An integrator equips moulding cells, each built around its customer's own 170-tonne horizontal press. It needs a take-out robot, the larger relative of the sprue picker, to unload 12-litre pails and set them on a conveyor beside the press. Operators now do this by hand, and mould-open time varies with them.

The robot stands on the press's fixed platen. The pail stays on the fixed half's core with its axis level and its bottom toward the clamp. It must arrive on the conveyor mouth down. Hole patterns, conveyors and pails differ from site to site, so these must be quick to adapt. The integrator supplies the control cabinet and the fence, and wants plug connections. After a stop or a power failure, neither arm nor pail may drop. The press needs an "arm clear of mould" signal to EUROMAP 67.

| Item | Target or limit |
|---|---|
| Volume | 40 a year |
| Pail | 276 mm bottom, 282 mm mouth, 220 mm long |
| Payload | 5 kg; 150 N with acceleration |
| Pull to strip the pail | 100 N |
| Free room behind pail's bottom, mould open | 400 mm |
| Mould centre | 400 mm below platen top |
| Set-down | 1,600 mm beside mould centre, 800 mm below platen top |
| Carry-out | everything 50 mm above platen top |
| Travel along press | 450 mm |
| Speed | 1.25 m/s horizontal, 1.75 m/s vertical |
| Repeatability | 0.5 mm |
| Platen area | 260 x 450 mm, M16 holes drilled per press |
| Height over platen | 2,900 mm |
| Mass without cabinet | 250 kg |
| Tool change | 10 minutes |
| Supply | 230 V, 1.9 kW of drives; air at 6 bar |
| Works cost | €11,000 |

The designer's answer:

**What the pail asks for**

The pail must come 220 mm off its core, rise over the platen, travel 1.6 m sideways, turn through 90° and go down. That makes three long straight moves and one turn between two fixed positions.

I estimate the moving masses at 35 kg for the kick frame (the part that travels across the press), 19 kg for the carriage on it, 15 kg for arm and wrist and 4.5 kg for the tool. With 5 kg of payload the traverse moves 78.5 kg, the kick axis along the press 43.5 kg, and the vertical 24.5 kg. The 150 N load allows an acceleration of about 20 m/s²: 5 × (9.8 + 20).

**Getting from mould to conveyor**

| Choice | Taken | Rejected, and why |
|---|---|---|
| Layout | Beam across the press, arm from above | Swing arm: pivoted on the platen in line with the mould, it needs a 1.6 m radius, sweeps that circle, and sets down only on its arc |
| Vertical | One-piece arm, 1,680 mm | Two-stage arm: about 600 mm lower, but needs a second guide and drive; the headroom allows one piece |
| Traverse drive | Pinion on a fixed rack | Belt: up to 2 m of free run would stretch under 78.5 kg |
| Wrist | Air cylinder and rack | Fourth servo: positions between the two ends are not needed, and the cost aim rules it out |

**A beam that hangs far out**

At the conveyor end the carriage stands 1,752 mm from the pedestal's centre line. The beam is 110 x 65 mm with 10 mm walls; taken as a plain box, I is about 1.8 × 10⁶ mm⁴. Held only at the pedestal's head, it would sag 770 N × 1,552³ / 3EI = 7.6 mm. A welded steel saddle, 300 mm deep at the pedestal and 88 mm at its tip, carries it out to 1,155 mm. The remaining 597 mm sags about 0.4 mm, besides the saddle's own bending.

The kick carriage and its load, 427 N, stand up to 0.87 m ahead of the beam. That is 370 N m on two rails 77 mm apart, or 2.4 kN on each of the four blocks. Size 25 blocks rated at 42 kN leave room for acceleration. The two 40 x 50 mm kick bars bend about 1 mm at full reach, and the twist of the beam's free 597 mm lowers the arm by about 2 mm more.

**Three servo axes**

All three motors turn at 3,000 rpm through 5:1 planetary reducers. Forces are at 94% efficiency, before rotor inertia.

| Axis | Drive | Speed | Needed | Rated / peak |
|---|---|---|---|---|
| Traverse | 750 W, 24-tooth module 2 pinion | 1.51 m/s | 785 N for 10 m/s² | 468 / 1,404 N |
| Kick | 400 W, 30-tooth pulley, 5 mm pitch | 1.50 m/s | 100 N strip; 435 N for 10 m/s² | 250 / 750 N |
| Vertical | 750 W with brake, 42-tooth module 1.5 pinion | 1.98 m/s | 240 N weight; 730 N at 20 m/s² | 357 / 1,070 N |

The kick axis can use a belt because its pulleys are only 1,020 mm apart. The belt loads the reducer shaft with about 1.5 kN, so that reducer has tapered roller bearings for 3.2 kN.

The vertical's weight asks 240 N × 31.5 mm / 5 = 1.5 N m of the motor. Its spring brake holds 3.2 N m.

Polyurethane buffers end every servo axis. A traverse overrun brings 88 J, which over 30 mm is 2.9 kN on average; I allow a peak of 7 kN. The stop block's heel bears on the end plate and reduces the buffer's leverage on its screws.

**Turning the pail from the top of the arm**

With the tool level, 150 N at 240 mm is 36 N m, and the tool's weight adds about 7, or 21 at the same 20 m/s². A 63 mm cylinder at 6 bar, less a tenth for friction, pushes 1,683 N; on a sector of 30 mm pitch radius that is 50 N m, enough for about 16 m/s² with the tool level. A 50 mm bore would give 32 and fail. The full 150 N load needs 36 + 21 = 57 N m, which the 63 mm cylinder misses by 7. The next standard bore, 80 mm, would give 50 × (80/63)² = 81, but it is not in the model yet. That cylinder is heavier and about 95 mm wide, while the arm's chain runs 40 mm from the arm's axis, so chain, deck and mount have to be laid out anew. Its M20 rod thread needs a joint to the 20 mm push rod, and that rod and the wrist's teeth have to be checked for 2.7 kN. A quarter turn takes 47.1 mm, so a standard 50 mm stroke serves.

The cylinder sits on top of the arm, which keeps its 2 kg and its tubes out of the mould. The price is a 1,708 mm push rod inside the arm. Unguided, it would buckle at about 1.4 kN; two acetal sleeves guide it at its thirds, which raises that to about 12 kN. Two screws on hardened pads set the end positions.

**Holding the pail**

Four 75 mm cups give about 200 N each at −0.6 bar, 800 N against the 100 N strip pull. An acetal ring centres the pail, and a hoop shields the hoses behind the tool. The hoop reaches 105 mm behind the pail's bottom; with 220 mm of stripping, the mould must leave 325 mm. Four M6 screws and one hose coupling release the whole tool. Another pail thus takes another tool, another conveyor takes new servo positions, and each foot is drilled to its platen.

**Making forty a year**

| Pieces | Material | Process |
|---|---|---|
| Foot, pedestal, head plate, saddle | S235 | cut, sawn, welded; mating faces milled afterwards |
| Beam, arm | 6063-T6 | extruded; guide seats milled |
| Carriages, bars, housings, tool plate | 6061-T6 | milled |
| Covers (except the wrist's, in 5052), chain troughs, sheet brackets | DC01 | laser cut, bent |
| Pinions | C45 | hobbed, hardened |
| Wrist rack, sector, pivot | 42CrMo4 | turned or milled; teeth cut on rack and sector |
| Centring ring, guide sleeves | acetal | milled, turned |

The cost aim decides against castings: forty a year would not repay patterns for saddle and carriages. Only the two extrusions need dies, because the closed hollows of beam and arm, 2.35 and 1.68 m long, cannot be milled. Welding distorts, so the saddle's sole and top are faced afterwards; its sides stop 6 mm above the underside, clear of the cutter. Guides, racks, servos, reducers, chains and pneumatics are bought.

**Cables**

Seven cables and an air tube leave the saddle through one cord grip into the traverse chain. The thickest, 11 mm, needs a bend radius of 82.5 mm (7.5 diameters), so it lies on the outside of the 80 mm chain, at 87 mm. Power and signals end at two sockets on the saddle.

**Assembly and service**

Pedestal and saddle are bolted together, then come beam, rails, traverse carriage, kick frame, kick carriage and arm. The wrist is built on the bench and tied on from below. The belt is an open length clamped at the carriage, so a new one threads in without stripping the frame. Traverse blocks are greased through notches in their carriage, the others through the plates bolted to them.

**Check against the brief**

The controller stops 10 mm short of each buffer; the travels below allow for that.

| Target | Verdict |
|---|---|
| Volume | Met by the choice of processes: besides jigs, only two extrusion dies are needed |
| Pail | Met: the 280 mm ring leaves 2 mm all round its bottom |
| Payload, 150 N | Missed with the tool level: the wrist has 50 N m of the 57 needed, which allows the vertical about 16 m/s², not 20, until the 80 mm cylinder is laid out; brake 3.2 N m against 1.5 |
| Strip pull | Met: cups 800 N, kick 250 N rated |
| Mould room | Met: 325 mm |
| Mould centre | Met: the tool's centre reaches 938 mm down |
| Set-down | Met: 1,805 mm out, pail's mouth 938 mm down |
| Carry-out | Met: 84 mm clear |
| Travel along press | Met: 530 mm |
| Speed | Met: 1.5 and 1.98 m/s |
| Repeatability | To be tested; rack and pinion have 0.16 mm play as cut, which is reduced when each drive is set to its rack |
| Platen area | Met: foot 230 x 400 mm, six M16 |
| Height | Met: 2,606 mm at the upper buffer |
| Mass | Met by the sum: the pieces add up to about 222 kg of the 250 allowed, though 197 kg was budgeted; to be weighed |
| Tool change | To be tested |
| Supply | Met: 750 + 750 + 400 W at 230 V; the wrist's 50 N m is reckoned at 6 bar |
| Stop and power failure | To be tested: spring brake, check valves on the wrist, non-return valve on the vacuum |
| Arm-clear signal | Met as far as the signal socket, by a flag on the arm and a switch; the EUROMAP 67 link itself belongs to the cabinet |
| Works cost | Not costed; the air wrist, bought guides and lack of castings serve it, but all pieces and the assembly must be priced against €11,000 before release |

The slender arm is the main compromise. At mould centre it hangs 1,175 mm below its lower block, and 100 N bends it about 4 mm (44 mm square, 5 mm wall). The stripping move must allow for this, and the arm needs time to settle after a fast traverse. The traverse has no holding brake and relies on its amplifier to stop. Racks and belt have no guards of their own, so the robot must work inside the fence.

design.py (build123d, millimetres) builds the pieces and their assembly, and ends with product, the parts list, where each made piece names the folder of its shop programs. Its other words: bodies: what moves as one, the first standing still; joins: how the copies of a body hold; joints: a tree, each at 0 in the pose drawn; stops: copies that meet at the end of a range; couples: gears, screws, belts and cables; cables: drawn only; order: each copy with the way it comes from, and how far; show: about six seconds of the product at work; stands: false if it is held, hung or bolted down; mounted: what a wall, door or bench holds; hosted: borne by the machine named in part_of; slings: cloth or cord fast to two bodies; part_of: the larger machine; yearly: how many are made in a year; spec: the ratings, loads, sizes and flows of such a product; drives: what moves each axis; tools: tool points with their payload; unit: two parts of one bought reducer or screw. Part 1 of 5:

FILE: design.py
"""Three-axis top-entry take-out robot for an injection moulding machine, with an air wrist and a vacuum tool for pails."""

from functools import cache
from math import acos, atan2, ceil, cos, degrees, hypot, pi, radians, sin, sqrt, tan
from typing import NamedTuple

from build123d import *


RIGHT, LEFT, BACK, FRONT, UP, DOWN = (1, 0, 0), (-1, 0, 0), (0, 1, 0), (0, -1, 0), (0, 0, 1), (0, 0, -1)
LEAD_IN, PRESS, BEARING_PRESS = 0.5, 0.02, 0.01
SHEET, THIN_SHEET, BRACKET_SHEET = 2, 1.5, 3  # each is bent with an inside radius of its thickness
FACING, SEAT_STOCK = 1, 0.5  # milled off the weldments after welding, and off the extrusions' seats
EDGE_BREAK = 0.3  # milled off the open edges of the large pieces before they are coated, and filed off their short upright ends; drawn sharp
CLINCH_NUT = (5.4, 0.9, 7.9, 2)  # shank and body of the self-clinching nut M4

# Metric screws: pitch, clearance hole, head, counterbore (ISO 261, ISO 273, ISO 4762); the only M16 that is cut is the piston rod's fine thread
PITCH = {3: 0.5, 4: 0.7, 5: 0.8, 6: 1, 8: 1.25, 10: 1.5, 12: 1.75, 16: 1.5}
CLEARANCE = {3: 3.4, 4: 4.5, 5: 5.5, 6: 6.6, 8: 9, 10: 11, 12: 13.5, 16: 17.5}
HEAD = {3: 5.5, 4: 7, 5: 8.5, 6: 10, 8: 13, 10: 16, 12: 18, 16: 24}
COUNTERBORE = {3: 6.5, 4: 8, 5: 9.5, 6: 11, 8: 14.5, 10: 17.5, 12: 20, 16: 26}
HEX_KEY = {3: 2.5, 4: 3, 5: 4, 6: 5, 8: 6, 10: 8, 12: 10, 16: 14}
CAP, BUTTON, SUNK, SET = "ISO4762", "ISO7380", "ISO10642", "ISO4026"


class Guide(NamedTuple):
    """A ball guide to ISO 12090."""
    size: int
    rail_width: float
    rail_height: float
    height: float
    gap: float
    block: tuple
    holes: tuple
    screw: int
    thread: float
    head_room: float
    rail_hole: tuple


class Servo(NamedTuple):
    flange: int
    pilot: int
    bolt_circle: int
    screw: int
    shaft: int
    shaft_length: int
    length: int


class Reducer(NamedTuple):
    body: int
    body_length: int
    length: int
    pilot: int
    nose: int
    bolt_circle: int
    screw: int
    shaft: int
    shoulder: int
    shaft_length: int
    key: tuple


class Gear(NamedTuple):
    module: float
    teeth: int
    width: int

    @property
    def radius(self):
        return self.module * self.teeth / 2

    @property
    def pitch(self):
        return self.module * pi


class Chain(NamedTuple):
    """An energy chain: outside sizes, bend radius, link pitch, gap between links, and its two straight runs as it stands."""
    height: int
    width: int
    radius: float
    pitch: int
    seam: float
    fixed_run: int
    moving_run: int


# Bought guides, drives and stops
GUIDE_25 = Guide(25, 23, 22, 36, 5.5, (104.6, 48), (50, 35), 6, 6, 9, (11, 7))  # long blocks of 42 kN, each with 2.5 kN of the kick frame's overhang
GUIDE_15 = Guide(15, 15, 15, 28, 4.3, (61.4, 34), (26, 26), 4, 5, 5.3, (7.5, 4.5))
RAIL_PITCH, RAIL_LIP, DATUM_PIN = 60, 3, (6, 20)  # every rail is pushed against a milled lip before it is tightened
GREASE_PORT, NIPPLE = 25, (6, 5.5, 10)  # from a size 15 block's middle to the port in its top; thread, its length and head of a nipple to DIN 71412
SERVO_750, SERVO_750_BRAKE, SERVO_400 = Servo(80, 70, 90, 5, 19, 35, 115), Servo(80, 70, 90, 5, 19, 35, 150), Servo(60, 50, 70, 4, 14, 30, 92)
REDUCER_80 = Reducer(80, 60, 94, 60, 3, 70, 6, 20, 4, 40, (6, 3.5, 28))
REDUCER_60 = Reducer(70, 51, 79, 50, 17, 62, 5, 16, 18, 48, (5, 3, 25))  # tapered roller bearings in its nose take the belt's 1.5 kN
REDUCTION, PILOT_HEIGHT, SERVO_FLANGE, SERVO_PLUG = 5, 3, 8, 14
HUB_SLIT, HUB_BOLT_Z, END_WASHER, GROMMET_LIP = 1.5, 17, 4, 2
BACKLASH = 0.08
BIG_BUFFER, BUFFER = (40, 60, 8, 14), (40, 40, 8, 12)  # diameter, height, stud, stud length; an overrun at full speed squeezes them to half their height
SWITCH_SIDE, SWITCH_LENGTH, SWITCH_HOLES, SWITCH_GAP = 8, 40, (14, 22), 1  # the switches are sure of any metal within 1.6

TRAVERSE, KICK, VERTICAL, FLIP = (-300, 1620), (-430, 120), (-240, 960), (0, 90)

# Pedestal
PLATEN_Z = 866  # the top of the press's fixed platen, above the lowest point of the tool
FOOT, FOOT_X, PLATE_CORNER = (230, 400, 24), -95, 10
FOOT_WINDOW, HEAD_WINDOW, WINDOW_CORNER = (110, 240), (80, 240), 20
FOOT_FIXTURE, HEAD_FIXTURE = (84, 356), (120, 364)  # holes beside the pedestal that hold the weldment while it is faced
FOOT_BOLTS = (170, 356)  # drilled to suit the press's platen
PEDESTAL, PEDESTAL_WALL, PEDESTAL_CORNER, PEDESTAL_HEIGHT, PEDESTAL_LEAN, PEDESTAL_X = (150, 300), 6, 9, 272, 20, -85
HEAD_PLATE_X, HEAD_PLATE_Y, HEAD_PLATE_T = (-75, 101), (-200, 280), 24
HEAD_BOLT_X, HEAD_BOLT_Y, HEAD_DOWEL, HEAD_DOWEL_Y = 28, (-178, 178, 245), (10, 30), (-178, 245)
DOWEL_SLOT = 14  # the second dowel of a far pair stands in a slot of this length

# Saddle
SADDLE_WIDTH, SADDLE_HEIGHT, SADDLE_END_Y, SADDLE_TIP_Y, SADDLE_TIP, SADDLE_TIP_CORNER = 110, 300, 280, -1155, 88, 25
SADDLE_WALL, SADDLE_TOP, SADDLE_SOLE, WELD_LAND = 6, 11, 14, 6
COVER, COVER_Y, COVER_Z, COVER_CORNER = (400, 150), -425, 200, 20
COVER_OPENING, COVER_BOLTS = (358, 108), (360, 132)
SOCKET, SOCKET_FLANGE, SOCKET_CUTOUT, SOCKET_HOLES, SOCKET_Y, SOCKET_Z = (140, 44, 28), 4, (112, 35), (130, 32), (-50, 140), 65  # size 24B bulkhead housing
OUTLET_Y, OUTLET_Z, OUTLET_T = -745, 180, 10  # the cables' way out of the saddle
TRUNK, TRUNK_PITCH = ((9, 6), (9, 6), (8, 8), (11, 6)), 14  # power and encoder of traverse and kick; air and control; power and encoder of the vertical
EARTH_Y, EARTH_Z, EARTH_LUG = -300, 220, (12, 22, 2)  # behind the service cover
REGULATOR_X, REGULATOR_Z, REGULATOR_HOLES, AIR_HOLE_Z = -12, 190, 56, 260
DUMP_VALVE, DUMP_VALVE_AT = (40, 34, 60), (31, 250)

# Traverse beam
BEAM_WIDTH, BEAM_HEIGHT, BEAM_TIP_Y = 110, 65, -1980
BEAM_SEAM, BEAM_SEAM_Y = (3, 0.5), -1185  # the line across its clamp side
BEAM_WALL, BEAM_GUSSET, BEAM_HAUNCH, BEAM_LAND, BEAM_CORNER = 10, 10, 22, 4, 1  # the land between the rails is the lip of both
LEDGE_WIDTH, LEDGE_Z = 18, (10, 23)  # carries the rack
BEAM_BOLTS, BEAM_BOLT_PITCH, BEAM_BOLT_Y, BEAM_DOWEL, BEAM_DOWEL_Y = 8, 192, -1110, (10, 20), (138, -1014)
TRAVERSE_RAIL_X, TRAVERSE_RAIL = (-35, 42), 2290
END_PLATE_T, END_BOLT_X, END_BOLT_Z = 20, 45.5, (11, 53)
STOP_WIDTH, STOP_LENGTH, STOP_Z, STOP_STEP, STOP_HEEL = 78, 130, (33, 127), (58, 103), (30, 3)
STOP_BOLT_X, STOP_BOLT_Z, STOP_BUFFER_Z, POST_D, TOMMY_HOLE = 26, 53, 91, 32, (6, 8)  # bears 14 kN, more than an overrun at full speed
TRAVERSE_GEAR, TRAVERSE_RACK, TRAVERSE_RACK_TEETH, TRAVERSE_RACK_LEAD = Gear(2, 24, 24), 24, 318, 54
TRAVERSE_RACK_HOLES = (20, 8, 7)  # teeth from hole to hole, distance from the back, depth of the counterbore
PINION_HUB, HUB_FILLET, KEYWAY_CORNER = 34, 0.8, 0.5

# Traverse carriage; y is measured from its middle
FRAME_Y, FRAME_WIDTH = -1452, 326
CARRIAGE_X, CARRIAGE_T, CARRIAGE_SKIRT, CARRIAGE_END, CARRIAGE_TRENCH = (-59, 66), 39, 30, 15, 10
RAIL_NOTCH = (28, 3, 14)  # lets a grease gun reach the blocks: its width, and how far it runs up into the carriage and in past the skirt
TRAVERSE_BLOCK_PITCH, CARRIAGE_RIB = 180, (20, 256, 5)  # the rib is the datum of the clamp side's blocks
TRAVERSE_DRIVE_Y, BRACKET_LENGTH, BRACKET_HEIGHT, BRACKET_FLOOR, BRACKET_CHEEK, BRACKET_GAP, BRACKET_BOLT_Z = 100, 87, 67, 10, 15, 82, (45, 58)
MESH_SHIM, MESH_SHIM_Z = 1, (37, 65)  # picked from 0.5 to 1.5 thick to set the pinion's backlash
TRAVERSE_CHAIN, TRAVERSE_CHAIN_X, TRAVERSE_CHAIN_TOP = Chain(35, 64, 80, 46, 1, 190, 1058), -114, 5
HANGER_FOOT, HANGER_HEIGHT, HANGER_BOLT_PITCH, HANGER_BOLT_Z = 60, 84, 40, 72
TRAY_Y, TRAY_WIDTH, TRAY_BACK, TRAY_LIP, TRAY_BOLT_Y, TRAY_BOLT_Z = (-620, 400), 100, 40, 25, (-560, -290, -20, 250), 32
CHAIN_WALL, CHAIN_BOLT, CHAIN_PIN = 1.5, 26, 7  # the links' ribbed walls are drawn plain
CHAIN_BOSS = (18, 1.5)  # at the apex of the kick chain's loop
CHAIN_COMB = (14, 3, 10)  # length, width and pitch of the slots in each end link; the ties that hold the cables to them are left out

# Kick frame
BAR_WIDTH, BAR_HEIGHT, BAR_X, BAR_BOLT_X, FRONT_PLATE_T = 40, 50, (-55, 920), (-30, 5, 40), 20
FRONT_BOLT_Z, FRONT_BOLT_PITCH, FRONT_GRIP, FRONT_DOWEL_Z = 25, 20, 13, 10
BAR_DOWEL, BAR_DOWEL_X = (8, 24), (-12.5, 22.5)
KICK_RAIL, KICK_RAIL_X = 820, 100
BOX_X, BOX_Y, BOX_Z = (-206, -96), (-173, 17), (-10, 180)
BOX_NOTCH, BOX_BOLT_PITCH, EDGE_STRIP = (-140, -105, 120), (56, 110), (1, 3)
MOTOR_PLATE_T, MOTOR_LEG, MOTOR_LEG_BOLT_X = 15, (50, 55), (-50, -20, 10, 40)
BELT_Z, PULLEY_X, IDLER_X = 28, -160, 860
BELT_PITCH, BELT_WIDTH, BELT_TOOTH, BELT_BACK, BELT_CORD, PULLEY_TEETH = 5, 25, 2.1, 1.7, 0.57, 30  # HTD 5M to ISO 13050
PULLEY_WIDTH, PULLEY_FLANGE, PULLEY_RIM = 32, 54, 2
IDLER_BEARING, IDLER_PIN, SHIM = (10, 26, 8), 50, 1  # bearing 6000
IDLER_BORE, SPACER_BORE, SPACER_NECK, SPACER_COLLAR = 22, 10.2, 14, (21.6, 8)  # the spacer between the two inner rings
FORK_WIDTH, FORK_HEIGHT, FORK_X, FORK_THROAT, TENSION_PITCH, LOCK_SCREW = 52, 44, (-16, 52), 32, 24, 25
KICK_STOP, KICK_STOP_HEAD, KICK_STOP_FOOT, KICK_STOP_BOLT_X = (18, 44), 20, (74, (2, 26)), (18, 62)  # bears 7 kN, an overrun at full speed
KICK_BUFFER_Z, KICK_HOME_X = 55, 212
BOARD, BOARD_HOLES, BOARD_X, BOARD_Z, BOARD_SPACER = (96, 100, 1.6), (86, 90), -151, 122, 10
CONTROL_PLUG, VALVE_PLUG, SWITCH_PLUGS, PLUG_HEIGHT = (0, -36), (0, 36), ((36, -12), (36, 12)), 7
TROUGH_X, TROUGH_WIDTH, TROUGH_Z, TROUGH_FRONT, TROUGH_BACK, TROUGH_STEP = (-52, 787), 62, 5, 58, 46, (50, 44)
TROUGH_HOLES, TROUGH_HOLE, TROUGH_HOLE_X, TROUGH_HOLE_PITCH, TROUGH_HOLE_Z = 14, 12, 33, 54, 35
KICK_CHAIN = Chain(46, 50, 100, 54, 0.8, 405, 197)

# Kick carriage; x and y are measured from the arm's axis, z from the top of the plate
ARM_X, ARM_Y = 752, -1515
PLATE_X, PLATE_T, KICK_BLOCK_X = (-300, 42), 15, (-170, -5)
PLATE_OPENING, PLATE_WINDOWS = ((-34, 28), (-32, 73)), (((-284, -196), (-55, 181)), ((-150, 20), (130, 160)))
LEAD_HOLE = (10, -162, -40)
HOOD_X, HOOD_Z, HOOD_BOLT_X = (-371, -173), (-26, 15), (-285, -215)
HOOD_NOTCH = (12, 100, 5)  # depth, width and corner; clears the traverse servo while the rear buffer is squeezed
CLAMP_X, CLAMP, CLAMP_HOLES, CLAMP_PLATE_T, CLAMP_GRIP = -136, (80, 50), (60, 38), 8, 6
STRIKER_X, STRIKER, STRIKER_BOLT_X, STRIKER_BOLT_Y = (-150, -10), (40, 40), (-130, -30), 8
VALVE_BOX_X, VALVE_BOX_Y, VALVE_BOX_TOP, CHASSIS_FLANGE = (-267, -225), (-85, 225), 153, 26
CHASSIS_HOLES, GROMMET, CHASSIS_BOLT_X, CHASSIS_BOLT_PITCH, UNIT_BOLT_EDGE = ((-42, 100), (10, 78)), 32, 17, 250, 6
VALVES, VALVES_AT, EJECTOR, EJECTOR_AT, TERMINALS, TERMINALS_AT = (30, 60, 90), (130, 75), (20, 36, 90), (195, 75), (16, 70, 22), (-30, 36)
CHECK_VALVE, CHECK_VALVE_AT = (30, 20, 44), (74, 71)
COLUMN_X, COLUMN_T, COLUMN_LIP, COLUMN_Z, COLUMN_TONGUE, COLUMN_BOLT_X, VERTICAL_BLOCK_Z = (-150, 22), 20, 5, (-113, 160), 44, (-140, -100), (-78, 122)
COLUMN_BUFFER_X = -12  # a buffer stands on each end of the column
HOUSING_X, HOUSING_FRONT, HOUSING_WALL, HOUSING_WEB, HOUSING_MOUTH, CABLE_HOLE = (-150, -19), -22, 12, 12, -30, 24
HOUSING_BOLTS, HOUSING_FOOT_BOLTS = ((-122, 30), (-122, 130), (-45, 130), (-42, 21)), ((-115, -14), (-55, -14))  # the play in their holes sets the pinion's backlash
HOUSING_COVER_BOLTS = (-144, -37), (6, 154)
VERTICAL_GEAR, VERTICAL_DRIVE_Z = Gear(1.5, 42, 15), 67
VERTICAL_RACK, VERTICAL_RACK_TEETH, VERTICAL_RACK_LEAD, VERTICAL_RACK_HOLES = 15, 272, 211, (24, 6, 4.5)
DECK_X, DECK_TONGUE = (-165, -30), 55
DECK_BOLTS, CHAIN_FOOT_BOLTS = ((-50, -8), (-50, 28), (-122, 30)), (21, 22)
ARM_CHAIN, ARM_CHAIN_X, ARM_CHAIN_FOOT = Chain(30, 45, 35, 37, 3, 930, 540), -125, (30, 50)

# Vertical arm; z is measured from its lower end
ARM_SIDE, ARM_CORNER, ARM_Z, ARM_LENGTH = 44, 12, 543, 1680
ARM_WALL, ARM_REBATE, ARM_BOSS, ARM_WAY, ARM_PORTS = 5, (-12, 7), (12, 8), 23.6, 34  # four bosses carry the screws and guide the push rod
ARM_WINDOW, ARM_WINDOW_Z, HOSE_WAY = (8, 40), 48, 12.5  # the vacuum tube runs down one corner and leaves at the back
ARM_TENON = (43, 19)  # its lower end is milled to this size, for the collar
ARM_RAIL, ARM_RAIL_Z = 1530, 75
STRIP, STRIP_Z, STRIP_BOLTS, STRIP_BOLT_Z, STRIP_BOLT_PITCH = (20, 4, 1160), 498, 4, 25, 370
FLAG_LENGTH, FLAG_Y, FLAG_Z, FLAG_BOLT_PITCH = 100, -4, 180, 50  # faces its switch once the tool is above the platen
DOG_X, DOG_REACH, DOG_HEIGHT, DOG_BOLT_PITCH = (-32, 8), 58, 44, 14  # bears 7 kN, an overrun at full speed

# Wrist drive, on top of the arm: an air cylinder to ISO 15552, 63 x 50, works the wrist's rack by a rod inside the arm
BORE, CYLINDER_STROKE, CYLINDER_SIDE, CYLINDER_LENGTH, CYLINDER_CAP, CYLINDER_BOLTS, CYLINDER_SPIGOT = 63, 50, 75, 171, 36, 56.5, (45, 28)
ROD_D, ROD_REACH, ROD_THREAD, JAM_NUT, PISTON_T, CYLINDER_SWITCH_Z = 20, 37, (16, 32), (24, 8), 30, (60, 110)
PORT_THREAD, PORT, ELBOW = (16.66, 9, 1.337), 4, (22, 24)  # G3/8 to ISO 228; the clear bore of the tubes; the throttle's body
MOUNT_WIDTH, MOUNT_FOOT, MOUNT_HEIGHT, MOUNT_FLANGE, MOUNT_FLOOR, MOUNT_WALL, MOUNT_HOLES = 42, 48, 118, 14, 10, 8, (24, 7)
PUSH_ROD_LENGTH, PUSH_ROD_WALL, PUSH_ROD_THREAD, GUIDE_SLEEVE = 1708, 3, 22, (19.9, 23, 20)

# Wrist; its heights are measured from the pivot
COLLAR_D, COLLAR_TOP_D, COLLAR_HEIGHT, COLLAR_SOCKET = 62, 58, 27, 18
SOCKET_PLAY, SOCKET_CORNER, ROD_HOLE = 0.1, 9.5, 21
BARREL_SIDE, BARREL_CORNER, BARREL_LENGTH = 44, 6, 93
TIE_BOLTS, BARREL_DOWEL, BARREL_DOWEL_AT, BARREL_DOWEL_OUT = 33, (4, 12), (16.5, 9), 5
BUSH, PIVOT_BUSH, BUSH_FLANGE, RUNNING_PLAY, END_PLAY = (20, 26, 30), (20, 26, 32), (32, 3), 0.04, 0.1  # sintered bronze to ISO 2795
RACK_Z, RACK_FLAT_Z, RACK_GAPS, RACK_STUD = (-11, 185), 58, (-1, 8), 20
WRIST_GEAR, WRIST_PITCH_X, SECTOR, SECTOR_HUB, SECTOR_KEY = Gear(2, 30, 20), 6, (78, 198), 36, (6, 3.5, 20)
WRIST_X, WRIST_HEIGHT, WRIST_SLOT, PIVOT_DROP = (-24, 55), 64, (21, 55), 43
WRIST_COVER, WRIST_COVER_BOLTS = (72, 60), (56, 30)
PIVOT_LENGTH, PIVOT_FLAT, FORK_BOLT_PITCH, FORK_SEAT = 120, (1, 18.5), 103, (20.2, 131)  # the fork is bolted to a flat at each end of the pivot
LUG_LENGTH, LUG_Y, STOP_PAD, STOP_SCREW_Y, STOP_SCREW_REACH, STOP_SCREW = 27, (23, 62), (6, 8, 12, 2), 54, 40, 20  # the fork's stop at both ends of its turn

# Tool; z points away from the pail, y up
TOOL_X, TOOL_DROP, TOOL_D, TOOL_T = 18, 240, 316, 30
TOOL_RIM, TOOL_SKIN, TOOL_PAD, TOOL_BOSS = 8, 3, (76, 74), 18
TOOL_WINDOW, TOOL_SLOT, HOSE_HOLE = (70, -102), (140, 44, 104), (14, 50, 100)
NECK_WIDTH, NECK_TOP, NECK_CROTCH, NECK_FLARE, NECK_CORNER, NECK_POCKET, NECK_HOLES = 138, 51, 32, 42, 10, (92, 28, 24, 186), (14, 116, 160)
TONGUE, TONGUE_END, TOOL_FLANGE_Y, TOOL_FLANGE, TOOL_DOWEL, TONGUE_RELIEF = (64, 12), 80, 110, 40, (5, 20), 12  # four M6 on a 40 square, inside the guard's hoop
TONGUE_GAP, COUPLING = 16, (14, 17, 8, 16, 4)  # the tongue forks round the top post; thread, hexagon, head, shank and nut of the hose coupling
CENTRING_BORE, CENTRING_T = 280, 32
SLEEVE, SLEEVE_FLANGE = (4.2, 6, 13), (8, 1)  # keeps the post screws' clamping force off the acetal
POSTS, POST_CIRCLE, GUARD_POST_D, GUARD_ROD, GUARD_Z, POST_SOCKET = 8, 292, 8, 14, 96, 5
CUP_D, CUP_GRID, CUP_HOLDER, DISTRIBUTOR, DISTRIBUTOR_BOLTS = 75, (144, 120), 20, (44, 14), 30  # 200 N each at -0.6 bar
PAIL_D, PAIL_LENGTH, PAIL_WALL, PAIL_GAP = (276, 282), 220, 1.5, 2


def frame(origin, z=UP, x=None):
    """A place whose z, and x if it matters, point the given ways."""
    return Plane(origin=origin, z_dir=z, x_dir=x or (BACK if abs(z[0]) > 0.5 else RIGHT)).location


def both(size):
    return -size / 2, size / 2


def middle(span):
    return (span[0] + span[1]) / 2


def extent(span):
    return span[1] - span[0]


def diagonal(bolt_circle):
    return [(x, y) for x in both(bolt_circle / sqrt(2)) for y in both(bolt_circle / sqrt(2))]


def polar(radius, angle):
    return radius * cos(radians(angle)), radius * sin(radians(angle))


def rail_holes(length):
    count = (length - 20) // RAIL_PITCH + 1
    return [(length - (count - 1) * RAIL_PITCH) / 2 + k * RAIL_PITCH for k in range(count)]


def rack_holes(gear, teeth, step):
    count = (teeth - 8) // step + 1
    return [((teeth - (count - 1) * step) / 2 + k * step) * gear.pitch for k in range(count)]


# Sizes that follow from those above
PEDESTAL_LENGTH = PEDESTAL_HEIGHT / cos(radians(PEDESTAL_LEAN))
SADDLE_INSIDE = SADDLE_WIDTH - 2 * SADDLE_WALL
SADDLE_Z = PLATEN_Z + FOOT[2] + PEDESTAL_HEIGHT + HEAD_PLATE_T
BEAM_Z = SADDLE_Z + SADDLE_HEIGHT
BEAM_TOP = BEAM_Z + BEAM_HEIGHT
FRAME_Z = BEAM_TOP + GUIDE_25.height + CARRIAGE_T
BEAM_Y = (BEAM_TIP_Y, FRAME_Y + FRAME_WIDTH / 2 + TRAVERSE[1] + BIG_BUFFER[1] - END_PLATE_T)
LAND_X = (TRAVERSE_RAIL_X[0] + GUIDE_25.rail_width / 2, TRAVERSE_RAIL_X[1] - GUIDE_25.rail_width / 2)
POST_LENGTH = FRAME_Y - FRAME_WIDTH / 2 + TRAVERSE[0] - BIG_BUFFER[1] - (BEAM_Y[0] - END_PLATE_T)
TRAVERSE_DRIVE_X = -(BEAM_WIDTH / 2 + TRAVERSE_RACK - TRAVERSE_GEAR.module + TRAVERSE_GEAR.radius)
TRAVERSE_PINION_LENGTH = BEAM_HEIGHT - LEDGE_Z[1] - REDUCER_80.shoulder
BRACKET_X = tuple(x + CARRIAGE_X[0] - MESH_SHIM - TRAVERSE_DRIVE_X for x in (-BRACKET_LENGTH, 0))
BRACKET_WIDTH = BRACKET_GAP + 2 * BRACKET_CHEEK
BAR_Y = (FRAME_WIDTH - BAR_WIDTH) / 2
BAR_INSIDE = BAR_Y - BAR_WIDTH / 2
PULLEY_RADIUS = PULLEY_TEETH * BELT_PITCH / 2 / pi
BELT_LAND = PULLEY_RADIUS - BELT_CORD
BELT_Y = BOX_Y[1] - MOTOR_PLATE_T + REDUCER_60.shoulder + PULLEY_WIDTH / 2
PLATE_Z = FRAME_Z + BAR_HEIGHT + GUIDE_15.height + PLATE_T
PLATE_MID = FRAME_Y - ARM_Y
PLATE_Y = (PLATE_MID - FRAME_WIDTH / 2 + SHEET, PLATE_MID + FRAME_WIDTH / 2 - SHEET)
DATUM_PIN_Y = PLATE_MID - BAR_Y + (GUIDE_15.block[1] + DATUM_PIN[0]) / 2
CLAMP_HEIGHT = BAR_HEIGHT + GUIDE_15.height - BELT_Z - BELT_LAND - BELT_BACK
KICK_BUFFER_Y = BAR_INSIDE - KICK_STOP[1] / 2
KICK_STOP_X = (ARM_X + STRIKER_X[0] + KICK[0] - BUFFER[1] - KICK_STOP[0] / 2, ARM_X + STRIKER_X[1] + KICK[1] + BUFFER[1] + KICK_STOP[0] / 2)
COLUMN_Y = ARM_SIDE / 2 + GUIDE_15.height
VERTICAL_DRIVE_X = ARM_REBATE[0] - VERTICAL_RACK + VERTICAL_GEAR.module - VERTICAL_GEAR.radius
VERTICAL_PINION_LENGTH = COLUMN_Y - REDUCER_80.shoulder - ARM_REBATE[1]
DOG_Z = (PLATE_Z + COLUMN_Z[0] - VERTICAL[1] - BUFFER[1] - DOG_HEIGHT - ARM_Z, PLATE_Z + COLUMN_Z[1] - VERTICAL[0] + BUFFER[1] - ARM_Z)
BARREL_Z = ARM_Z + COLLAR_SOCKET - COLLAR_HEIGHT - BARREL_LENGTH
PIVOT_X, PIVOT_Z = WRIST_PITCH_X + WRIST_GEAR.radius, BARREL_Z - PIVOT_DROP
WRIST_Z = (PIVOT_DROP - WRIST_HEIGHT, PIVOT_DROP)
STROKE = WRIST_GEAR.radius * radians(FLIP[1])
CYLINDER_SLACK = (CYLINDER_STROKE - STROKE) / 2
CYLINDER_ROOM = tuple(CYLINDER_LENGTH / 2 + z for z in both(CYLINDER_STROKE + PISTON_T))
PORT_Z = (CYLINDER_CAP / 2, CYLINDER_LENGTH - CYLINDER_CAP / 2)
MOUNT_LENGTH = -2 * (ARM_CHAIN_X + 2 * ARM_CHAIN.radius) - ARM_CHAIN.height
BUSH_SPAN = WRIST_GEAR.width + 2 * (END_PLAY + PIVOT_BUSH[2])
WRIST_WIDTH, FORK_GAP = BUSH_SPAN - 2 * BUSH_FLANGE[1], BUSH_SPAN + 2 * END_PLAY
LUG_X, LUG_Z = (PIVOT_X + WRIST_Z[0] - LUG_LENGTH, PIVOT_X + WRIST_Z[0]), (WRIST_Z[0] - LUG_LENGTH, WRIST_Z[0])
STOP_TIP = LUG_X[1] + STOP_PAD[3] - TOOL_X
PORT_POINTS = [(*polar(ARM_PORTS / 2, 90 * k), 0) for k in range(4)]
LOW_DOWELS, TOP_DOWELS = ([(side * BARREL_DOWEL_AT[0], side * hand * BARREL_DOWEL_AT[1]) for side in (1, -1)] for hand in (1, -1))
GUARD_POST_LENGTH = GUARD_Z - GUARD_ROD / 2 + POST_SOCKET - TOOL_T
RING_SEAM = 180 / POSTS
POST_POINTS = [polar(POST_CIRCLE / 2, 360 * k / POSTS) for k in range(POSTS)]
CUP_POINTS = [(x, y) for x in both(CUP_GRID[0]) for y in both(CUP_GRID[1])]
STOP_SCREW_POINTS = [(STOP_SCREW_Y, TOOL_DROP + y) for y in both(2 * STOP_SCREW_REACH)]
TROUGH_HOLE_XS = [TROUGH_HOLE_X + k * TROUGH_HOLE_PITCH for k in range(TROUGH_HOLES)]

# Where the pieces' origins lie
FOOT_AT = frame((FOOT_X, 0, PLATEN_Z))
PEDESTAL_AT = frame((PEDESTAL_X, 0, PLATEN_Z + FOOT[2])) * Rot(0, PEDESTAL_LEAN, 0)
SADDLE_AT = frame((0, 0, SADDLE_Z))
HEAD_PLATE_AT = SADDLE_AT * Pos(0, 0, -HEAD_PLATE_T)
SADDLE_TOP_AT = SADDLE_AT * Pos(0, 0, SADDLE_HEIGHT - SADDLE_TOP)
CLAMP_SIDE_AT, CABLE_SIDE_AT = (SADDLE_AT * frame((x, 0, 0), RIGHT) for x in (SADDLE_INSIDE / 2, -SADDLE_WIDTH / 2))
SADDLE_END_AT = SADDLE_AT * frame((0, SADDLE_END_Y - WELD_LAND, 0), FRONT)
COVER_AT = SADDLE_AT * frame((SADDLE_WIDTH / 2, COVER_Y, COVER_Z), RIGHT)
SOCKETS_AT = [SADDLE_AT * frame((-SADDLE_WIDTH / 2, y, SOCKET_Z), LEFT) for y in SOCKET_Y]
OUTLET_AT = SADDLE_AT * frame((-SADDLE_WIDTH / 2, OUTLET_Y, OUTLET_Z), LEFT)
EARTH_AT = CABLE_SIDE_AT * Pos(EARTH_Y, EARTH_Z, SADDLE_WALL)
REGULATOR_AT = SADDLE_END_AT * Pos(REGULATOR_X, REGULATOR_Z)
DUMP_VALVE_PLACE = SADDLE_AT * frame((DUMP_VALVE_AT[0], SADDLE_END_Y - WELD_LAND, DUMP_VALVE_AT[1]), UP, FRONT)
BEAM_AT = frame((0, 0, BEAM_Z))
ENDS_AT = [BEAM_AT * frame((0, BEAM_Y[0], 0)), BEAM_AT * frame((0, BEAM_Y[1], 0), UP, LEFT)]
STOPS_AT = [at * Pos(0, -END_PLATE_T, 0) for at in ENDS_AT]
STOP_FACES_AT = [at * frame((0, 0, STOP_BUFFER_Z), BACK) for at in STOPS_AT]
TRAVERSE_RAILS_AT = [frame((x, middle(BEAM_Y) - TRAVERSE_RAIL / 2, BEAM_TOP), UP, BACK) for x in TRAVERSE_RAIL_X]
TRAVERSE_RACK_AT = BEAM_AT * frame((-BEAM_WIDTH / 2, FRAME_Y + TRAVERSE_DRIVE_Y - TRAVERSE_RACK_LEAD * TRAVERSE_GEAR.pitch, LEDGE_Z[1]), UP, BACK)
FRAME_AT = frame((0, FRAME_Y, FRAME_Z))
TRAVERSE_BLOCKS_AT = [frame((x, FRAME_Y + y, BEAM_TOP), UP, BACK if y > 0 else FRONT) for x in TRAVERSE_RAIL_X for y in both(TRAVERSE_BLOCK_PITCH)]
TRAVERSE_DRIVE_AT = frame((TRAVERSE_DRIVE_X, FRAME_Y + TRAVERSE_DRIVE_Y, BEAM_TOP))
TRAVERSE_MOTOR_AT = TRAVERSE_DRIVE_AT * frame((0, 0, REDUCER_80.length), UP, LEFT)
TRAVERSE_PINION_AT = TRAVERSE_DRIVE_AT * Pos(0, 0, -REDUCER_80.shoulder - TRAVERSE_PINION_LENGTH)
MESH_SHIM_AT = TRAVERSE_DRIVE_AT * frame((BRACKET_X[1], 0, 0), RIGHT)
HANGER_AT = frame((TRAVERSE_CHAIN_X, FRAME_Y + TRAVERSE_DRIVE_Y - BRACKET_WIDTH / 2, BEAM_Z + TRAVERSE_CHAIN_TOP))
TRAVERSE_CHAIN_AT = HANGER_AT * frame((0, TRAVERSE_CHAIN.moving_run - HANGER_FOOT, -TRAVERSE_CHAIN.radius - TRAVERSE_CHAIN.height / 2), RIGHT)
TRAY_AT = frame((-SADDLE_WIDTH / 2, 0, BEAM_Z + TRAVERSE_CHAIN_TOP - 2 * TRAVERSE_CHAIN.radius - TRAVERSE_CHAIN.height - SHEET))
NEAR_BAR_AT, FAR_BAR_AT = (FRAME_AT * Pos(0, y, 0) for y in both(2 * BAR_Y))
FRONT_PLATE_AT = FRAME_AT * Pos(BAR_X[1], 0, 0)
KICK_RAILS_AT = [at * Pos(KICK_RAIL_X, 0, BAR_HEIGHT) for at in (NEAR_BAR_AT, FAR_BAR_AT)]
KICK_STOPS_AT = [FRAME_AT * frame((x, KICK_BUFFER_Y, 0), UP, way) for x, way in zip(KICK_STOP_X, (RIGHT, LEFT))]
KICK_DRIVE_AT = FRAME_AT * frame((PULLEY_X, BOX_Y[1] - MOTOR_PLATE_T, BELT_Z), FRONT)
KICK_MOTOR_AT = KICK_DRIVE_AT * frame((0, 0, REDUCER_60.length), UP, BACK)
PULLEY_AT = KICK_DRIVE_AT * Pos(0, 0, -REDUCER_60.shoulder - PULLEY_WIDTH)
BELT_AT = FRAME_AT * frame((PULLEY_X, BELT_Y, BELT_Z), FRONT)
FORK_AT = FRAME_AT * Pos(IDLER_X, BELT_Y, BELT_Z)
IDLER_AT = FORK_AT * frame((0, 0, 0), FRONT)
BOARD_AT = FRAME_AT * frame((BOARD_X, BOX_Y[1] - MOTOR_PLATE_T - BOARD_SPACER, BOARD_Z), FRONT)
TROUGH_AT = FRAME_AT * Pos(0, -FRAME_WIDTH / 2, TROUGH_Z)
KICK_CHAIN_AT = TROUGH_AT * frame((TROUGH_X[1], -TROUGH_WIDTH / 2, SHEET + KICK_CHAIN.radius + KICK_CHAIN.height / 2), FRONT)
PLATE_AT = frame((ARM_X, ARM_Y, PLATE_Z))
KICK_BLOCKS_AT = [at * Pos(ARM_X + x, 0, BAR_HEIGHT) for at in (NEAR_BAR_AT, FAR_BAR_AT) for x in KICK_BLOCK_X]
CLAMP_AT = PLATE_AT * Pos(CLAMP_X, PLATE_MID + BELT_Y, -PLATE_T - CLAMP_HEIGHT)
STRIKER_AT = PLATE_AT * Pos(0, PLATE_MID + KICK_BUFFER_Y, -PLATE_T)
CHASSIS_AT = PLATE_AT * Pos(VALVE_BOX_X[1], 0, 0)
VALVES_PLACE, CHECK_VALVE_PLACE, EJECTOR_PLACE, TERMINALS_PLACE = (CHASSIS_AT * Pos(-SHEET, y, z) for y, z in (VALVES_AT, CHECK_VALVE_AT, EJECTOR_AT, TERMINALS_AT))
COLUMN_AT = PLATE_AT * Pos(0, COLUMN_Y, 0)
VERTICAL_BLOCKS_AT = [PLATE_AT * frame((0, ARM_SIDE / 2, z), BACK, UP if z > 0 else DOWN) for z in VERTICAL_BLOCK_Z]
KICK_NIPPLES_AT = [at * Pos(GREASE_PORT, 0, GUIDE_15.height + PLATE_T) for at in KICK_BLOCKS_AT]
VERTICAL_NIPPLES_AT = [at * Pos(GREASE_PORT, 0, GUIDE_15.height + COLUMN_T) for at in VERTICAL_BLOCKS_AT]
VERTICAL_DRIVE_AT = COLUMN_AT * frame((VERTICAL_DRIVE_X, 0, VERTICAL_DRIVE_Z), BACK)
VERTICAL_MOTOR_AT = VERTICAL_DRIVE_AT * frame((0, 0, REDUCER_80.length), UP, LEFT)
VERTICAL_PINION_AT = VERTICAL_DRIVE_AT * Pos(0, 0, -REDUCER_80.shoulder - VERTICAL_PINION_LENGTH)
HOUSING_COVER_AT = PLATE_AT * frame((0, HOUSING_FRONT, 0), FRONT)
DECK_AT = PLATE_AT * Pos(0, 0, COLUMN_Z[1])
CHAIN_FOOT_AT = DECK_AT * Pos(ARM_CHAIN_X + ARM_CHAIN.height / 2, 0, BRACKET_SHEET)
ARM_CHAIN_AT = DECK_AT * frame((ARM_CHAIN_X + ARM_CHAIN.radius, 0, BRACKET_SHEET + 2 + ARM_CHAIN.fixed_run), BACK, UP)
ARM_AT = frame((ARM_X, ARM_Y, ARM_Z))
ARM_RAIL_AT = ARM_AT * frame((0, ARM_SIDE / 2, ARM_RAIL_Z), BACK, UP)
VERTICAL_RACK_AT = PLATE_AT * frame((*ARM_REBATE, VERTICAL_DRIVE_Z + (VERTICAL_RACK_TEETH - VERTICAL_RACK_LEAD) * VERTICAL_GEAR.pitch), BACK, DOWN)
STRIP_AT = ARM_AT * Pos(0, -ARM_SIDE / 2, STRIP_Z)
FLAG_AT = ARM_AT * frame((-ARM_SIDE / 2, FLAG_Y, FLAG_Z), UP, FRONT)
DOGS_AT = [ARM_AT * Pos(0, ARM_SIDE / 2, z) for z in DOG_Z]
MOUNT_AT = ARM_AT * Pos(0, 0, ARM_LENGTH)
CYLINDER_AT = MOUNT_AT * Pos(0, 0, MOUNT_HEIGHT)
PISTON_AT = CYLINDER_AT * Pos(0, 0, -ROD_REACH - CYLINDER_SLACK)
BARREL_AT = frame((ARM_X, ARM_Y, BARREL_Z))
COLLAR_AT = BARREL_AT * Pos(0, 0, BARREL_LENGTH)
WRIST_AT = frame((ARM_X, ARM_Y, PIVOT_Z))
PUSH_ROD_AT = WRIST_AT * Pos(0, 0, RACK_Z[1])
PIVOT_AT = WRIST_AT * frame((PIVOT_X, 0, 0), FRONT)
WRIST_COVER_AT = WRIST_AT * frame((WRIST_X[1], 0, 0), RIGHT)
STOP_PADS_AT = [WRIST_AT * frame((LUG_X[1], STOP_SCREW_Y, -STOP_SCREW_REACH), RIGHT), WRIST_AT * Pos(PIVOT_X - STOP_SCREW_REACH, STOP_SCREW_Y, LUG_Z[1])]
TOOL_AT = WRIST_AT * frame((TOOL_X, 0, -TOOL_DROP), RIGHT)
BUFFERS_AT = [at * frame((KICK_STOP[0] / 2, 0, KICK_BUFFER_Z), RIGHT) for at in KICK_STOPS_AT] + [
    COLUMN_AT * frame((COLUMN_BUFFER_X, COLUMN_T / 2, z), way) for z, way in zip(COLUMN_Z, (DOWN, UP))]
# A switch lies on its z = 0 and looks along its -x
SWITCHES_AT = [
    TRAVERSE_DRIVE_AT * frame((-BEAM_WIDTH / 2 - 16 - TRAVERSE_DRIVE_X, -BRACKET_WIDTH / 2, LEDGE_Z[1] + TRAVERSE_RACK + SWITCH_GAP - BEAM_HEIGHT), FRONT, UP),  # traverse home: the rack's end
    FRAME_AT * frame((KICK_HOME_X, BAR_INSIDE, BAR_HEIGHT + GUIDE_15.height - STRIKER[1] - SWITCH_GAP), FRONT, DOWN),  # kick home: the striker
    PLATE_AT * frame((0, -ARM_SIDE / 2 - STRIP[1] - SWITCH_GAP, 0), UP, FRONT),  # vertical home: the strip's end
    PLATE_AT * frame((-ARM_SIDE / 2 - STRIP[1] - SWITCH_GAP, FLAG_Y, -PLATE_T), DOWN, LEFT),  # arm clear of the mould: the flag is seen, and the strip is not
]


class Screws(NamedTuple):
    """A set of like screws: the seats of their heads, and the thickness that they clamp."""
    kind: str
    d: int
    length: int
    grip: float
    seats: list


def bolted(kind, d, length, grip, places, way, points):
    """Screws at these points of a joint face, their heads the given way from it."""
    return Screws(kind, d, length, grip, [at * frame(p, way) * Pos(0, 0, grip) for at in (places if isinstance(places, list) else [places]) for p in points])


def grid(width, depth, z=0):
    return [(x, y, z) for x in both(width) for y in both(depth)]


def rail_screws(guide, length, rail, places):
    return bolted(CAP, guide.screw, length, guide.rail_height - guide.head_room, places, UP, [(x, 0, 0) for x in rail_holes(rail)])


def block_screws(guide, length, grip, places):
    return bolted(CAP, guide.screw, length, grip, places, UP, grid(*guide.holes, guide.height))


def rack_screws(gear, teeth, holes, d, length, at):
    return bolted(CAP, d, length, gear.width - holes[2], at, UP, [(x, holes[1], 0) for x in rack_holes(gear, teeth, holes[0])])


def reducer_screws(reducer, length, grip, at):
    return bolted(CAP, reducer.screw, length, grip, at, DOWN, [(x, y, 0) for x, y in diagonal(reducer.bolt_circle)])


def servo_screws(servo, length, at):
    return bolted(CAP, servo.screw, length, SERVO_FLANGE, at, UP, [(x, y, 0) for x, y in diagonal(servo.bolt_circle)])


def hub_seat(reducer, servo):
    """The seat of the screw across the slit of a reducer's clamping hub."""
    return frame((servo.shaft / 2 + servo.screw + 0.2, 1 - servo.screw, reducer.length - HUB_BOLT_Z), FRONT)


def hub_screws(reducer, servo, length, places):
    return Screws(CAP, servo.screw, length, servo.screw - 1 + HUB_SLIT / 2, [at * hub_seat(reducer, servo) for at in places])


def chain_screws(chain, at, moving, length=6, outer=True):
    """Two screws side by side in the floor or roof of an end link, driven from inside it."""
    side, run = (1, chain.moving_run) if moving else (-1, chain.fixed_run)
    wall = side * (chain.radius + chain.height / 2 * (1 if outer else -1))
    return bolted(BUTTON, 4, length, CHAIN_WALL, at, (0, -side if outer else side, 0), [(CHAIN_BOLT - run, wall, z) for z in both(chain.width / 2 - 4)])


def unit_screws(unit, at, length):
    """Two screws near the ends of a unit's longer side."""
    ends = [(0, y, 0) for y in both(unit[1] - 2 * UNIT_BOLT_EDGE)] if unit[1] > unit[2] else [(0, 0, z) for z in both(unit[2] - 2 * UNIT_BOLT_EDGE)]
    return bolted(CAP, 4, length, unit[0], at, LEFT, ends)


BOX_BOLT_Y = BOX_Y[1] - MOTOR_PLATE_T / 2
CHASSIS_BOLT_Y = [middle(VALVE_BOX_Y) + y for y in both(CHASSIS_BOLT_PITCH)]
# All screws are of class 8.8 or better, and those on moving parts go in with medium thread locker.
# Kind, size, length and clamped thickness of every set of screws
SCREWS = {
    "Platen screw": bolted(CAP, 16, 35, 12, FOOT_AT, UP, [(x, y, 0) for x in (0, *both(FOOT_BOLTS[0])) for y in both(FOOT_BOLTS[1])]),
    "Saddle screw": bolted(CAP, 12, 25, 12, SADDLE_AT, DOWN, [(x, y, 0) for x in both(2 * HEAD_BOLT_X) for y in HEAD_BOLT_Y]),
    "Cover screw": bolted(BUTTON, 5, 8, SHEET, COVER_AT, UP, [(x, y, 0) for x in (0, *both(COVER_BOLTS[0])) for y in both(COVER_BOLTS[1])]),
    "Socket screw": bolted(CAP, 4, 10, SOCKET_FLANGE, [*SOCKETS_AT, OUTLET_AT], UP, grid(*SOCKET_HOLES)),
    "Earth screw": bolted(CAP, 6, 8, EARTH_LUG[2], EARTH_AT, UP, [(0, 0, 0)]),
    "Regulator screw": bolted(CAP, 5, 10, BRACKET_SHEET, REGULATOR_AT, DOWN, [(x, 0, 0) for x in both(REGULATOR_HOLES)]),
    "Dump valve screw": unit_screws(DUMP_VALVE, DUMP_VALVE_PLACE, 45),
    "Tray screw": bolted(BUTTON, 5, 8, SHEET, TRAY_AT, LEFT, [(0, y, TRAY_BOLT_Z) for y in TRAY_BOLT_Y]),
    "Beam screw": bolted(CAP, 10, 20, BEAM_WALL, BEAM_AT, UP, [(0, BEAM_BOLT_Y + k * BEAM_BOLT_PITCH, 0) for k in range(BEAM_BOLTS)]),
    "Traverse rail screw": rail_screws(GUIDE_25, 25, TRAVERSE_RAIL, TRAVERSE_RAILS_AT),
    "Traverse rack screw": rack_screws(TRAVERSE_GEAR, TRAVERSE_RACK_TEETH, TRAVERSE_RACK_HOLES, 6, 30, TRAVERSE_RACK_AT),
    "End plate screw": bolted(CAP, 8, 30, 11, ENDS_AT, FRONT, [(x, 0, z) for x in both(2 * END_BOLT_X) for z in END_BOLT_Z]),
    "Stop block screw": bolted(CAP, 10, 30, 9, STOPS_AT, BACK, [(x, 0, STOP_BOLT_Z) for x in both(2 * STOP_BOLT_X)]),
    "Traverse block screw": block_screws(GUIDE_25, 25, 19.5, TRAVERSE_BLOCKS_AT),
    "Drive bracket screw": bolted(CAP, 6, 50, 40, TRAVERSE_DRIVE_AT, LEFT, [(BRACKET_X[1] + MESH_SHIM, y, z) for y in both(BRACKET_GAP + BRACKET_CHEEK) for z in BRACKET_BOLT_Z]),
    "Traverse reducer screw": reducer_screws(REDUCER_80, 20, BRACKET_FLOOR, TRAVERSE_DRIVE_AT),
    "Traverse servo screw": servo_screws(SERVO_750, 16, TRAVERSE_MOTOR_AT),
    "Hub screw": hub_screws(REDUCER_80, SERVO_750, 12, [TRAVERSE_DRIVE_AT, VERTICAL_DRIVE_AT]),
    "Pinion screw": bolted(CAP, 6, 16, END_WASHER, [TRAVERSE_PINION_AT, VERTICAL_PINION_AT], DOWN, [(0, 0, 0)]),
    "Hanger screw": bolted(CAP, 5, 12, BRACKET_SHEET, HANGER_AT, FRONT, [(x, 0, HANGER_BOLT_Z) for x in both(HANGER_BOLT_PITCH)]),
    "Tray chain screw": chain_screws(TRAVERSE_CHAIN, TRAVERSE_CHAIN_AT, False),
    "Hanger chain screw": chain_screws(TRAVERSE_CHAIN, TRAVERSE_CHAIN_AT, True, 8),
    "Kick bar screw": bolted(CAP, 8, 50, 36, [NEAR_BAR_AT, FAR_BAR_AT], UP, [(x, 0, 0) for x in BAR_BOLT_X]),
    "Kick rail screw": rail_screws(GUIDE_15, 20, KICK_RAIL, KICK_RAILS_AT),
    "Front plate screw": bolted(CAP, 6, 25, FRONT_GRIP, FRONT_PLATE_AT, RIGHT, [(0, y + dy, FRONT_BOLT_Z) for y in both(2 * BAR_Y) for dy in both(FRONT_BOLT_PITCH)]),
    "Kick stop screw": bolted(CAP, 8, 60, KICK_STOP[1], FRAME_AT, FRONT, [(x + way * dx, BAR_INSIDE, middle(KICK_STOP_FOOT[1])) for x, way in zip(KICK_STOP_X, (1, -1)) for dx in KICK_STOP_BOLT_X]),
    "Motor plate screw": bolted(CAP, 6, 50, 38, FRAME_AT, UP, [(x, BOX_BOLT_Y, -CARRIAGE_TRENCH) for x in MOTOR_LEG_BOLT_X]),
    "Kick reducer screw": reducer_screws(REDUCER_60, 18, 9, KICK_DRIVE_AT),
    "Kick servo screw": servo_screws(SERVO_400, 18, KICK_MOTOR_AT),
    "Kick hub screw": hub_screws(REDUCER_60, SERVO_400, 10, [KICK_DRIVE_AT]),
    "Pulley screw": bolted(CAP, 5, 16, END_WASHER, PULLEY_AT, DOWN, [(0, 0, 0)]),
    "Tension screw": bolted(CAP, 6, 35, BAR_X[1] - IDLER_X - FORK_X[1] + FRONT_GRIP, FORK_AT, RIGHT, [(FORK_X[1], y, 0) for y in both(TENSION_PITCH)]),

    "Lock screw": bolted(SET, 6, LOCK_SCREW, LOCK_SCREW, FORK_AT, RIGHT, [(FORK_X[1], 0, z) for z in both(TENSION_PITCH)]),
    "Board screw": bolted(BUTTON, 3, 6, BOARD[2], BOARD_AT, UP, grid(*BOARD_HOLES)),
    "Box top screw": bolted(BUTTON, 4, 10, THIN_SHEET, FRAME_AT, UP, [(middle(BOX_X) + x, BOX_BOLT_Y, BOX_Z[1] - THIN_SHEET) for x in both(BOX_BOLT_PITCH[0])]),
    "Box side screw": bolted(BUTTON, 4, 10, THIN_SHEET, FRAME_AT, LEFT, [(BOX_X[0] + THIN_SHEET, BOX_BOLT_Y, middle(BOX_Z) + z) for z in both(BOX_BOLT_PITCH[1])]),
    "Trough screw": bolted(BUTTON, 5, 10, SHEET, TROUGH_AT, FRONT, [(x, 0, TROUGH_HOLE_Z) for x in TROUGH_HOLE_XS[1::4]]),
    "Trough chain screw": chain_screws(KICK_CHAIN, KICK_CHAIN_AT, False),
    "Deck chain screw": chain_screws(KICK_CHAIN, KICK_CHAIN_AT, True, 8),
    "Kick block screw": block_screws(GUIDE_15, 14, 9.5, KICK_BLOCKS_AT),
    "Belt clamp screw": bolted(CAP, 5, 40, CLAMP_HEIGHT + CLAMP_GRIP, CLAMP_AT, UP, grid(*CLAMP_HOLES)),
    "Striker screw": bolted(CAP, 6, 20, 8, STRIKER_AT, UP, [(x, STRIKER_BOLT_Y, 0) for x in STRIKER_BOLT_X]),
    "Column screw": bolted(CAP, 6, 20, 8, COLUMN_AT, DOWN, [(x, COLUMN_T / 2, 0) for x in COLUMN_BOLT_X]),
    "Housing foot screw": bolted(CAP, 6, 20, 8, PLATE_AT, DOWN, [(x, y, 0) for x, y in HOUSING_FOOT_BOLTS]),
    "Housing screw": bolted(CAP, 6, 25, HOUSING_WEB, COLUMN_AT, FRONT, [(x, 0, z) for x, z in HOUSING_BOLTS]),
    "Vertical block screw": block_screws(GUIDE_15, 20, 15.5, VERTICAL_BLOCKS_AT),
    "Vertical reducer screw": reducer_screws(REDUCER_80, 22, HOUSING_WEB, VERTICAL_DRIVE_AT),
    "Vertical servo screw": servo_screws(SERVO_750_BRAKE, 16, VERTICAL_MOTOR_AT),
    "Housing cover screw": bolted(BUTTON, 4, 8, SHEET, HOUSING_COVER_AT, UP, [(x, z, 0) for x in HOUSING_COVER_BOLTS[0] for z in HOUSING_COVER_BOLTS[1]]),
    "Deck screw": bolted(BUTTON, 5, 12, BRACKET_SHEET, DECK_AT, UP, [(x, y, 0) for x, y in DECK_BOLTS]),
    "Chain foot screw": bolted(CAP, 5, 16, 2 * BRACKET_SHEET, CHAIN_FOOT_AT, UP, [(CHAIN_FOOT_BOLTS[0], y, -BRACKET_SHEET) for y in both(CHAIN_FOOT_BOLTS[1])]),
    "Foot chain screw": chain_screws(ARM_CHAIN, ARM_CHAIN_AT, False, 8, outer=False),
    "Arm chain screw": chain_screws(ARM_CHAIN, ARM_CHAIN_AT, True, 8),
    "Near hood screw": bolted(BUTTON, 4, 10, SHEET, PLATE_AT, FRONT, [(x, PLATE_Y[0], -PLATE_T / 2) for x in HOOD_BOLT_X]),
    "Far hood screw": bolted(BUTTON, 4, 10, SHEET, PLATE_AT, BACK, [(x, PLATE_Y[1], -PLATE_T / 2) for x in HOOD_BOLT_X]),
    "Chassis screw": bolted(BUTTON, 4, 6, SHEET, CHASSIS_AT, UP, [(CHASSIS_BOLT_X, y, HOOD_Z[1]) for y in (*CHASSIS_BOLT_Y, middle(VALVE_BOX_Y))]),
    "Valve cover screw": bolted(BUTTON, 4, 6, THIN_SHEET, CHASSIS_AT, UP, [(-CHASSIS_BOLT_X, y, VALVE_BOX_TOP - THIN_SHEET) for y in CHASSIS_BOLT_Y]),
    "Valve screw": unit_screws(VALVES, VALVES_PLACE, 35),
    "Check valve screw": unit_screws(CHECK_VALVE, CHECK_VALVE_PLACE, 35),
    "Ejector screw": unit_screws(EJECTOR, EJECTOR_PLACE, 25),
    "Terminal screw": unit_screws(TERMINALS, TERMINALS_PLACE, 20),
    "Arm rail screw": rail_screws(GUIDE_15, 18, ARM_RAIL, ARM_RAIL_AT),
    "Arm rack screw": rack_screws(VERTICAL_GEAR, VERTICAL_RACK_TEETH, VERTICAL_RACK_HOLES, 4, 18, VERTICAL_RACK_AT),
    "Strip screw": bolted(SUNK, 4, 10, STRIP[1], STRIP_AT, FRONT, [(0, 0, STRIP_BOLT_Z + k * STRIP_BOLT_PITCH) for k in range(STRIP_BOLTS)]),
    "Flag screw": bolted(SUNK, 4, 10, STRIP[1], FLAG_AT, FRONT, [(0, 0, FLAG_LENGTH / 2 + z) for z in both(FLAG_BOLT_PITCH)]),
    "Dog screw": bolted(CAP, 6, 25, 17, DOGS_AT, BACK, [(0, 0, DOG_HEIGHT / 2 + k * DOG_BOLT_PITCH) for k in (-1, 0, 1)]),
    "Mount screw": bolted(CAP, 5, 22, MOUNT_FLOOR, MOUNT_AT, UP, PORT_POINTS),
    "Cylinder screw": bolted(CAP, 8, 25, MOUNT_FLANGE, CYLINDER_AT, DOWN, grid(CYLINDER_BOLTS, CYLINDER_BOLTS)),
    "Collar screw": bolted(CAP, 5, 16, 3.5, ARM_AT, DOWN, PORT_POINTS),
    "Tie screw": bolted(CAP, 5, 120, 112, COLLAR_AT, DOWN, grid(TIE_BOLTS, TIE_BOLTS)),
    "Wrist cover screw": bolted(BUTTON, 4, 8, THIN_SHEET, WRIST_COVER_AT, UP, [(y, WRIST_COVER_BOLTS[1], 0) for y in both(WRIST_COVER_BOLTS[0])]),
    "Fork screw": bolted(BUTTON, 8, 20, TOOL_X + TOOL_T - PIVOT_X - PIVOT_FLAT[0], PIVOT_AT, RIGHT, [(PIVOT_FLAT[0], 0, z) for z in both(FORK_BOLT_PITCH)]),
    "Stop screw": bolted(SET, 8, STOP_SCREW, STOP_SCREW, TOOL_AT, UP, [(*at, STOP_TIP) for at in STOP_SCREW_POINTS]),
    "Jam screw": bolted(SET, 8, 8, 8, TOOL_AT, UP, [(*at, STOP_TIP + STOP_SCREW) for at in STOP_SCREW_POINTS]),
    "Tool screw": bolted(CAP, 6, 16, 5.5, TOOL_AT * Pos(0, TOOL_FLANGE_Y), UP, grid(TOOL_FLANGE, TOOL_FLANGE, TOOL_T - TONGUE[1])),
    "Post screw": bolted(CAP, 4, 50, TOOL_T + SLEEVE[2], TOOL_AT, DOWN, [(x, y, TOOL_T) for x, y in POST_POINTS]),
    "Cup screw": bolted(BUTTON, 5, 8, TOOL_SKIN, TOOL_AT, UP, [(x, y, TOOL_T - TOOL_SKIN) for x, y in CUP_POINTS]),
    "Distributor screw": bolted(BUTTON, 4, 8, TOOL_SKIN, TOOL_AT, UP, [(x, 0, TOOL_T - TOOL_SKIN) for x in both(DISTRIBUTOR_BOLTS)]),
    "Switch screw": bolted(CAP, 3, 12, SWITCH_SIDE, SWITCHES_AT, UP, [(x, 0, 0) for x in SWITCH_HOLES]),
}
# Sheets that are too thin for a thread: their thickness, and the sets of screws that get a clinch nut in them
CLINCHED = {
    "Chain tray": (SHEET, "Tray chain screw"), "Chain hanger": (BRACKET_SHEET, "Hanger chain screw"), "Chain trough": (SHEET, "Trough chain screw"),
    "Chain deck": (BRACKET_SHEET, "Deck chain screw"), "Chain foot": (BRACKET_SHEET, "Foot chain screw"),
    "Carriage hood": (SHEET, "Chassis screw"), "Valve chassis": (SHEET, "Valve cover screw", "Valve screw", "Check valve screw", "Ejector screw", "Terminal screw"),
}
NUTS = [(sheet, seat * frame((0, 0, -SCREWS[name].grip - thickness), DOWN)) for sheet, (thickness, *names) in CLINCHED.items() for name in names for seat in SCREWS[name].seats]


# ---------------------------------------------------------------- features


def slab(x, y, z, mode=Mode.ADD):
    """A block between the given limits."""
    with Locations((middle(x), middle(y), middle(z))):
        Box(abs(extent(x)), abs(extent(y)), abs(extent(z)), mode=mode)


def outline(plane, x, y, radius=0):
    """A rectangle between the given limits, with round corners."""
    with BuildSketch(plane) as sketch:
        with Locations((middle(x), middle(y))):
            RectangleRounded(extent(x), extent(y), radius) if radius else Rectangle(extent(x), extent(y))
    return sketch.sketch


def shape(plane, *corners):
    """A polygon of corners (x, y) or (x, y, radius)."""
    with BuildSketch(plane) as sketch:
        Polygon(*[c[:2] for c in corners], align=None)
        for x, y, radius in (c for c in corners if len(c) == 3):
            fillet(sketch.vertices().sort_by_distance((x, y, 0))[0], radius)
    return sketch.sketch


def folded(plane, thickness, *points):
    """The section of a folded sheet: the points run along one face, and the metal lies to their left."""
    ways = [(Vector(b) - Vector(a)).normalized() for a, b in zip(points, points[1:])]
    sides = [Vector(-w.Y, w.X) for w in ways]
    near, far = [], []
    for k, p in enumerate(points):
        before, after = max(k - 1, 0), min(k, len(ways) - 1)
        q = Vector(p) + (sides[before] + sides[after]) * (thickness / (1 + sides[before].dot(sides[after])))
        radii = () if before == after else (2 * thickness, thickness) if ways[before].cross(ways[after]).Z > 0 else (thickness, 2 * thickness)
        near.append((*p, *radii[:1]))
        far.append((q.X, q.Y, *radii[1:]))
    return shape(plane, *near, *far[::-1])


def turned(*corners):
    """Adds a body of revolution about z, from corners (diameter, z) or (diameter, z, radius)."""
    revolve(shape(Plane.XZ, *[(d / 2, *rest) for d, *rest in corners]), Axis.Z)


@cache
def hole_form(*corners):
    """The room that a stepped hole takes, from corners (diameter, depth)."""
    with BuildPart() as form:
        turned((0, -corners[0][1]), *[(d, -depth) for d, depth in corners], *([(0, -corners[-1][1])] if corners[-1][0] else []))
    return form.part


def holes(places, *corners):
    with Locations(*places):
        add(hole_form(*corners), mode=Mode.SUBTRACT)


def drilled(places, d, depth):
    holes(places, (d, 0), (d, depth))


def reamed(places, d, depth, blind=False):
    """A hole of H7 for a dowel, a pin or a rod."""
    holes(places, (d, 0), (d, depth), *([(0, depth + drill_point(d))] if blind else []))


def seat_bore(places, d, depth):
    """A fitting bore with its lead-in."""
    holes(places, (d + 2 * LEAD_IN, 0), (d, LEAD_IN), (d, depth))
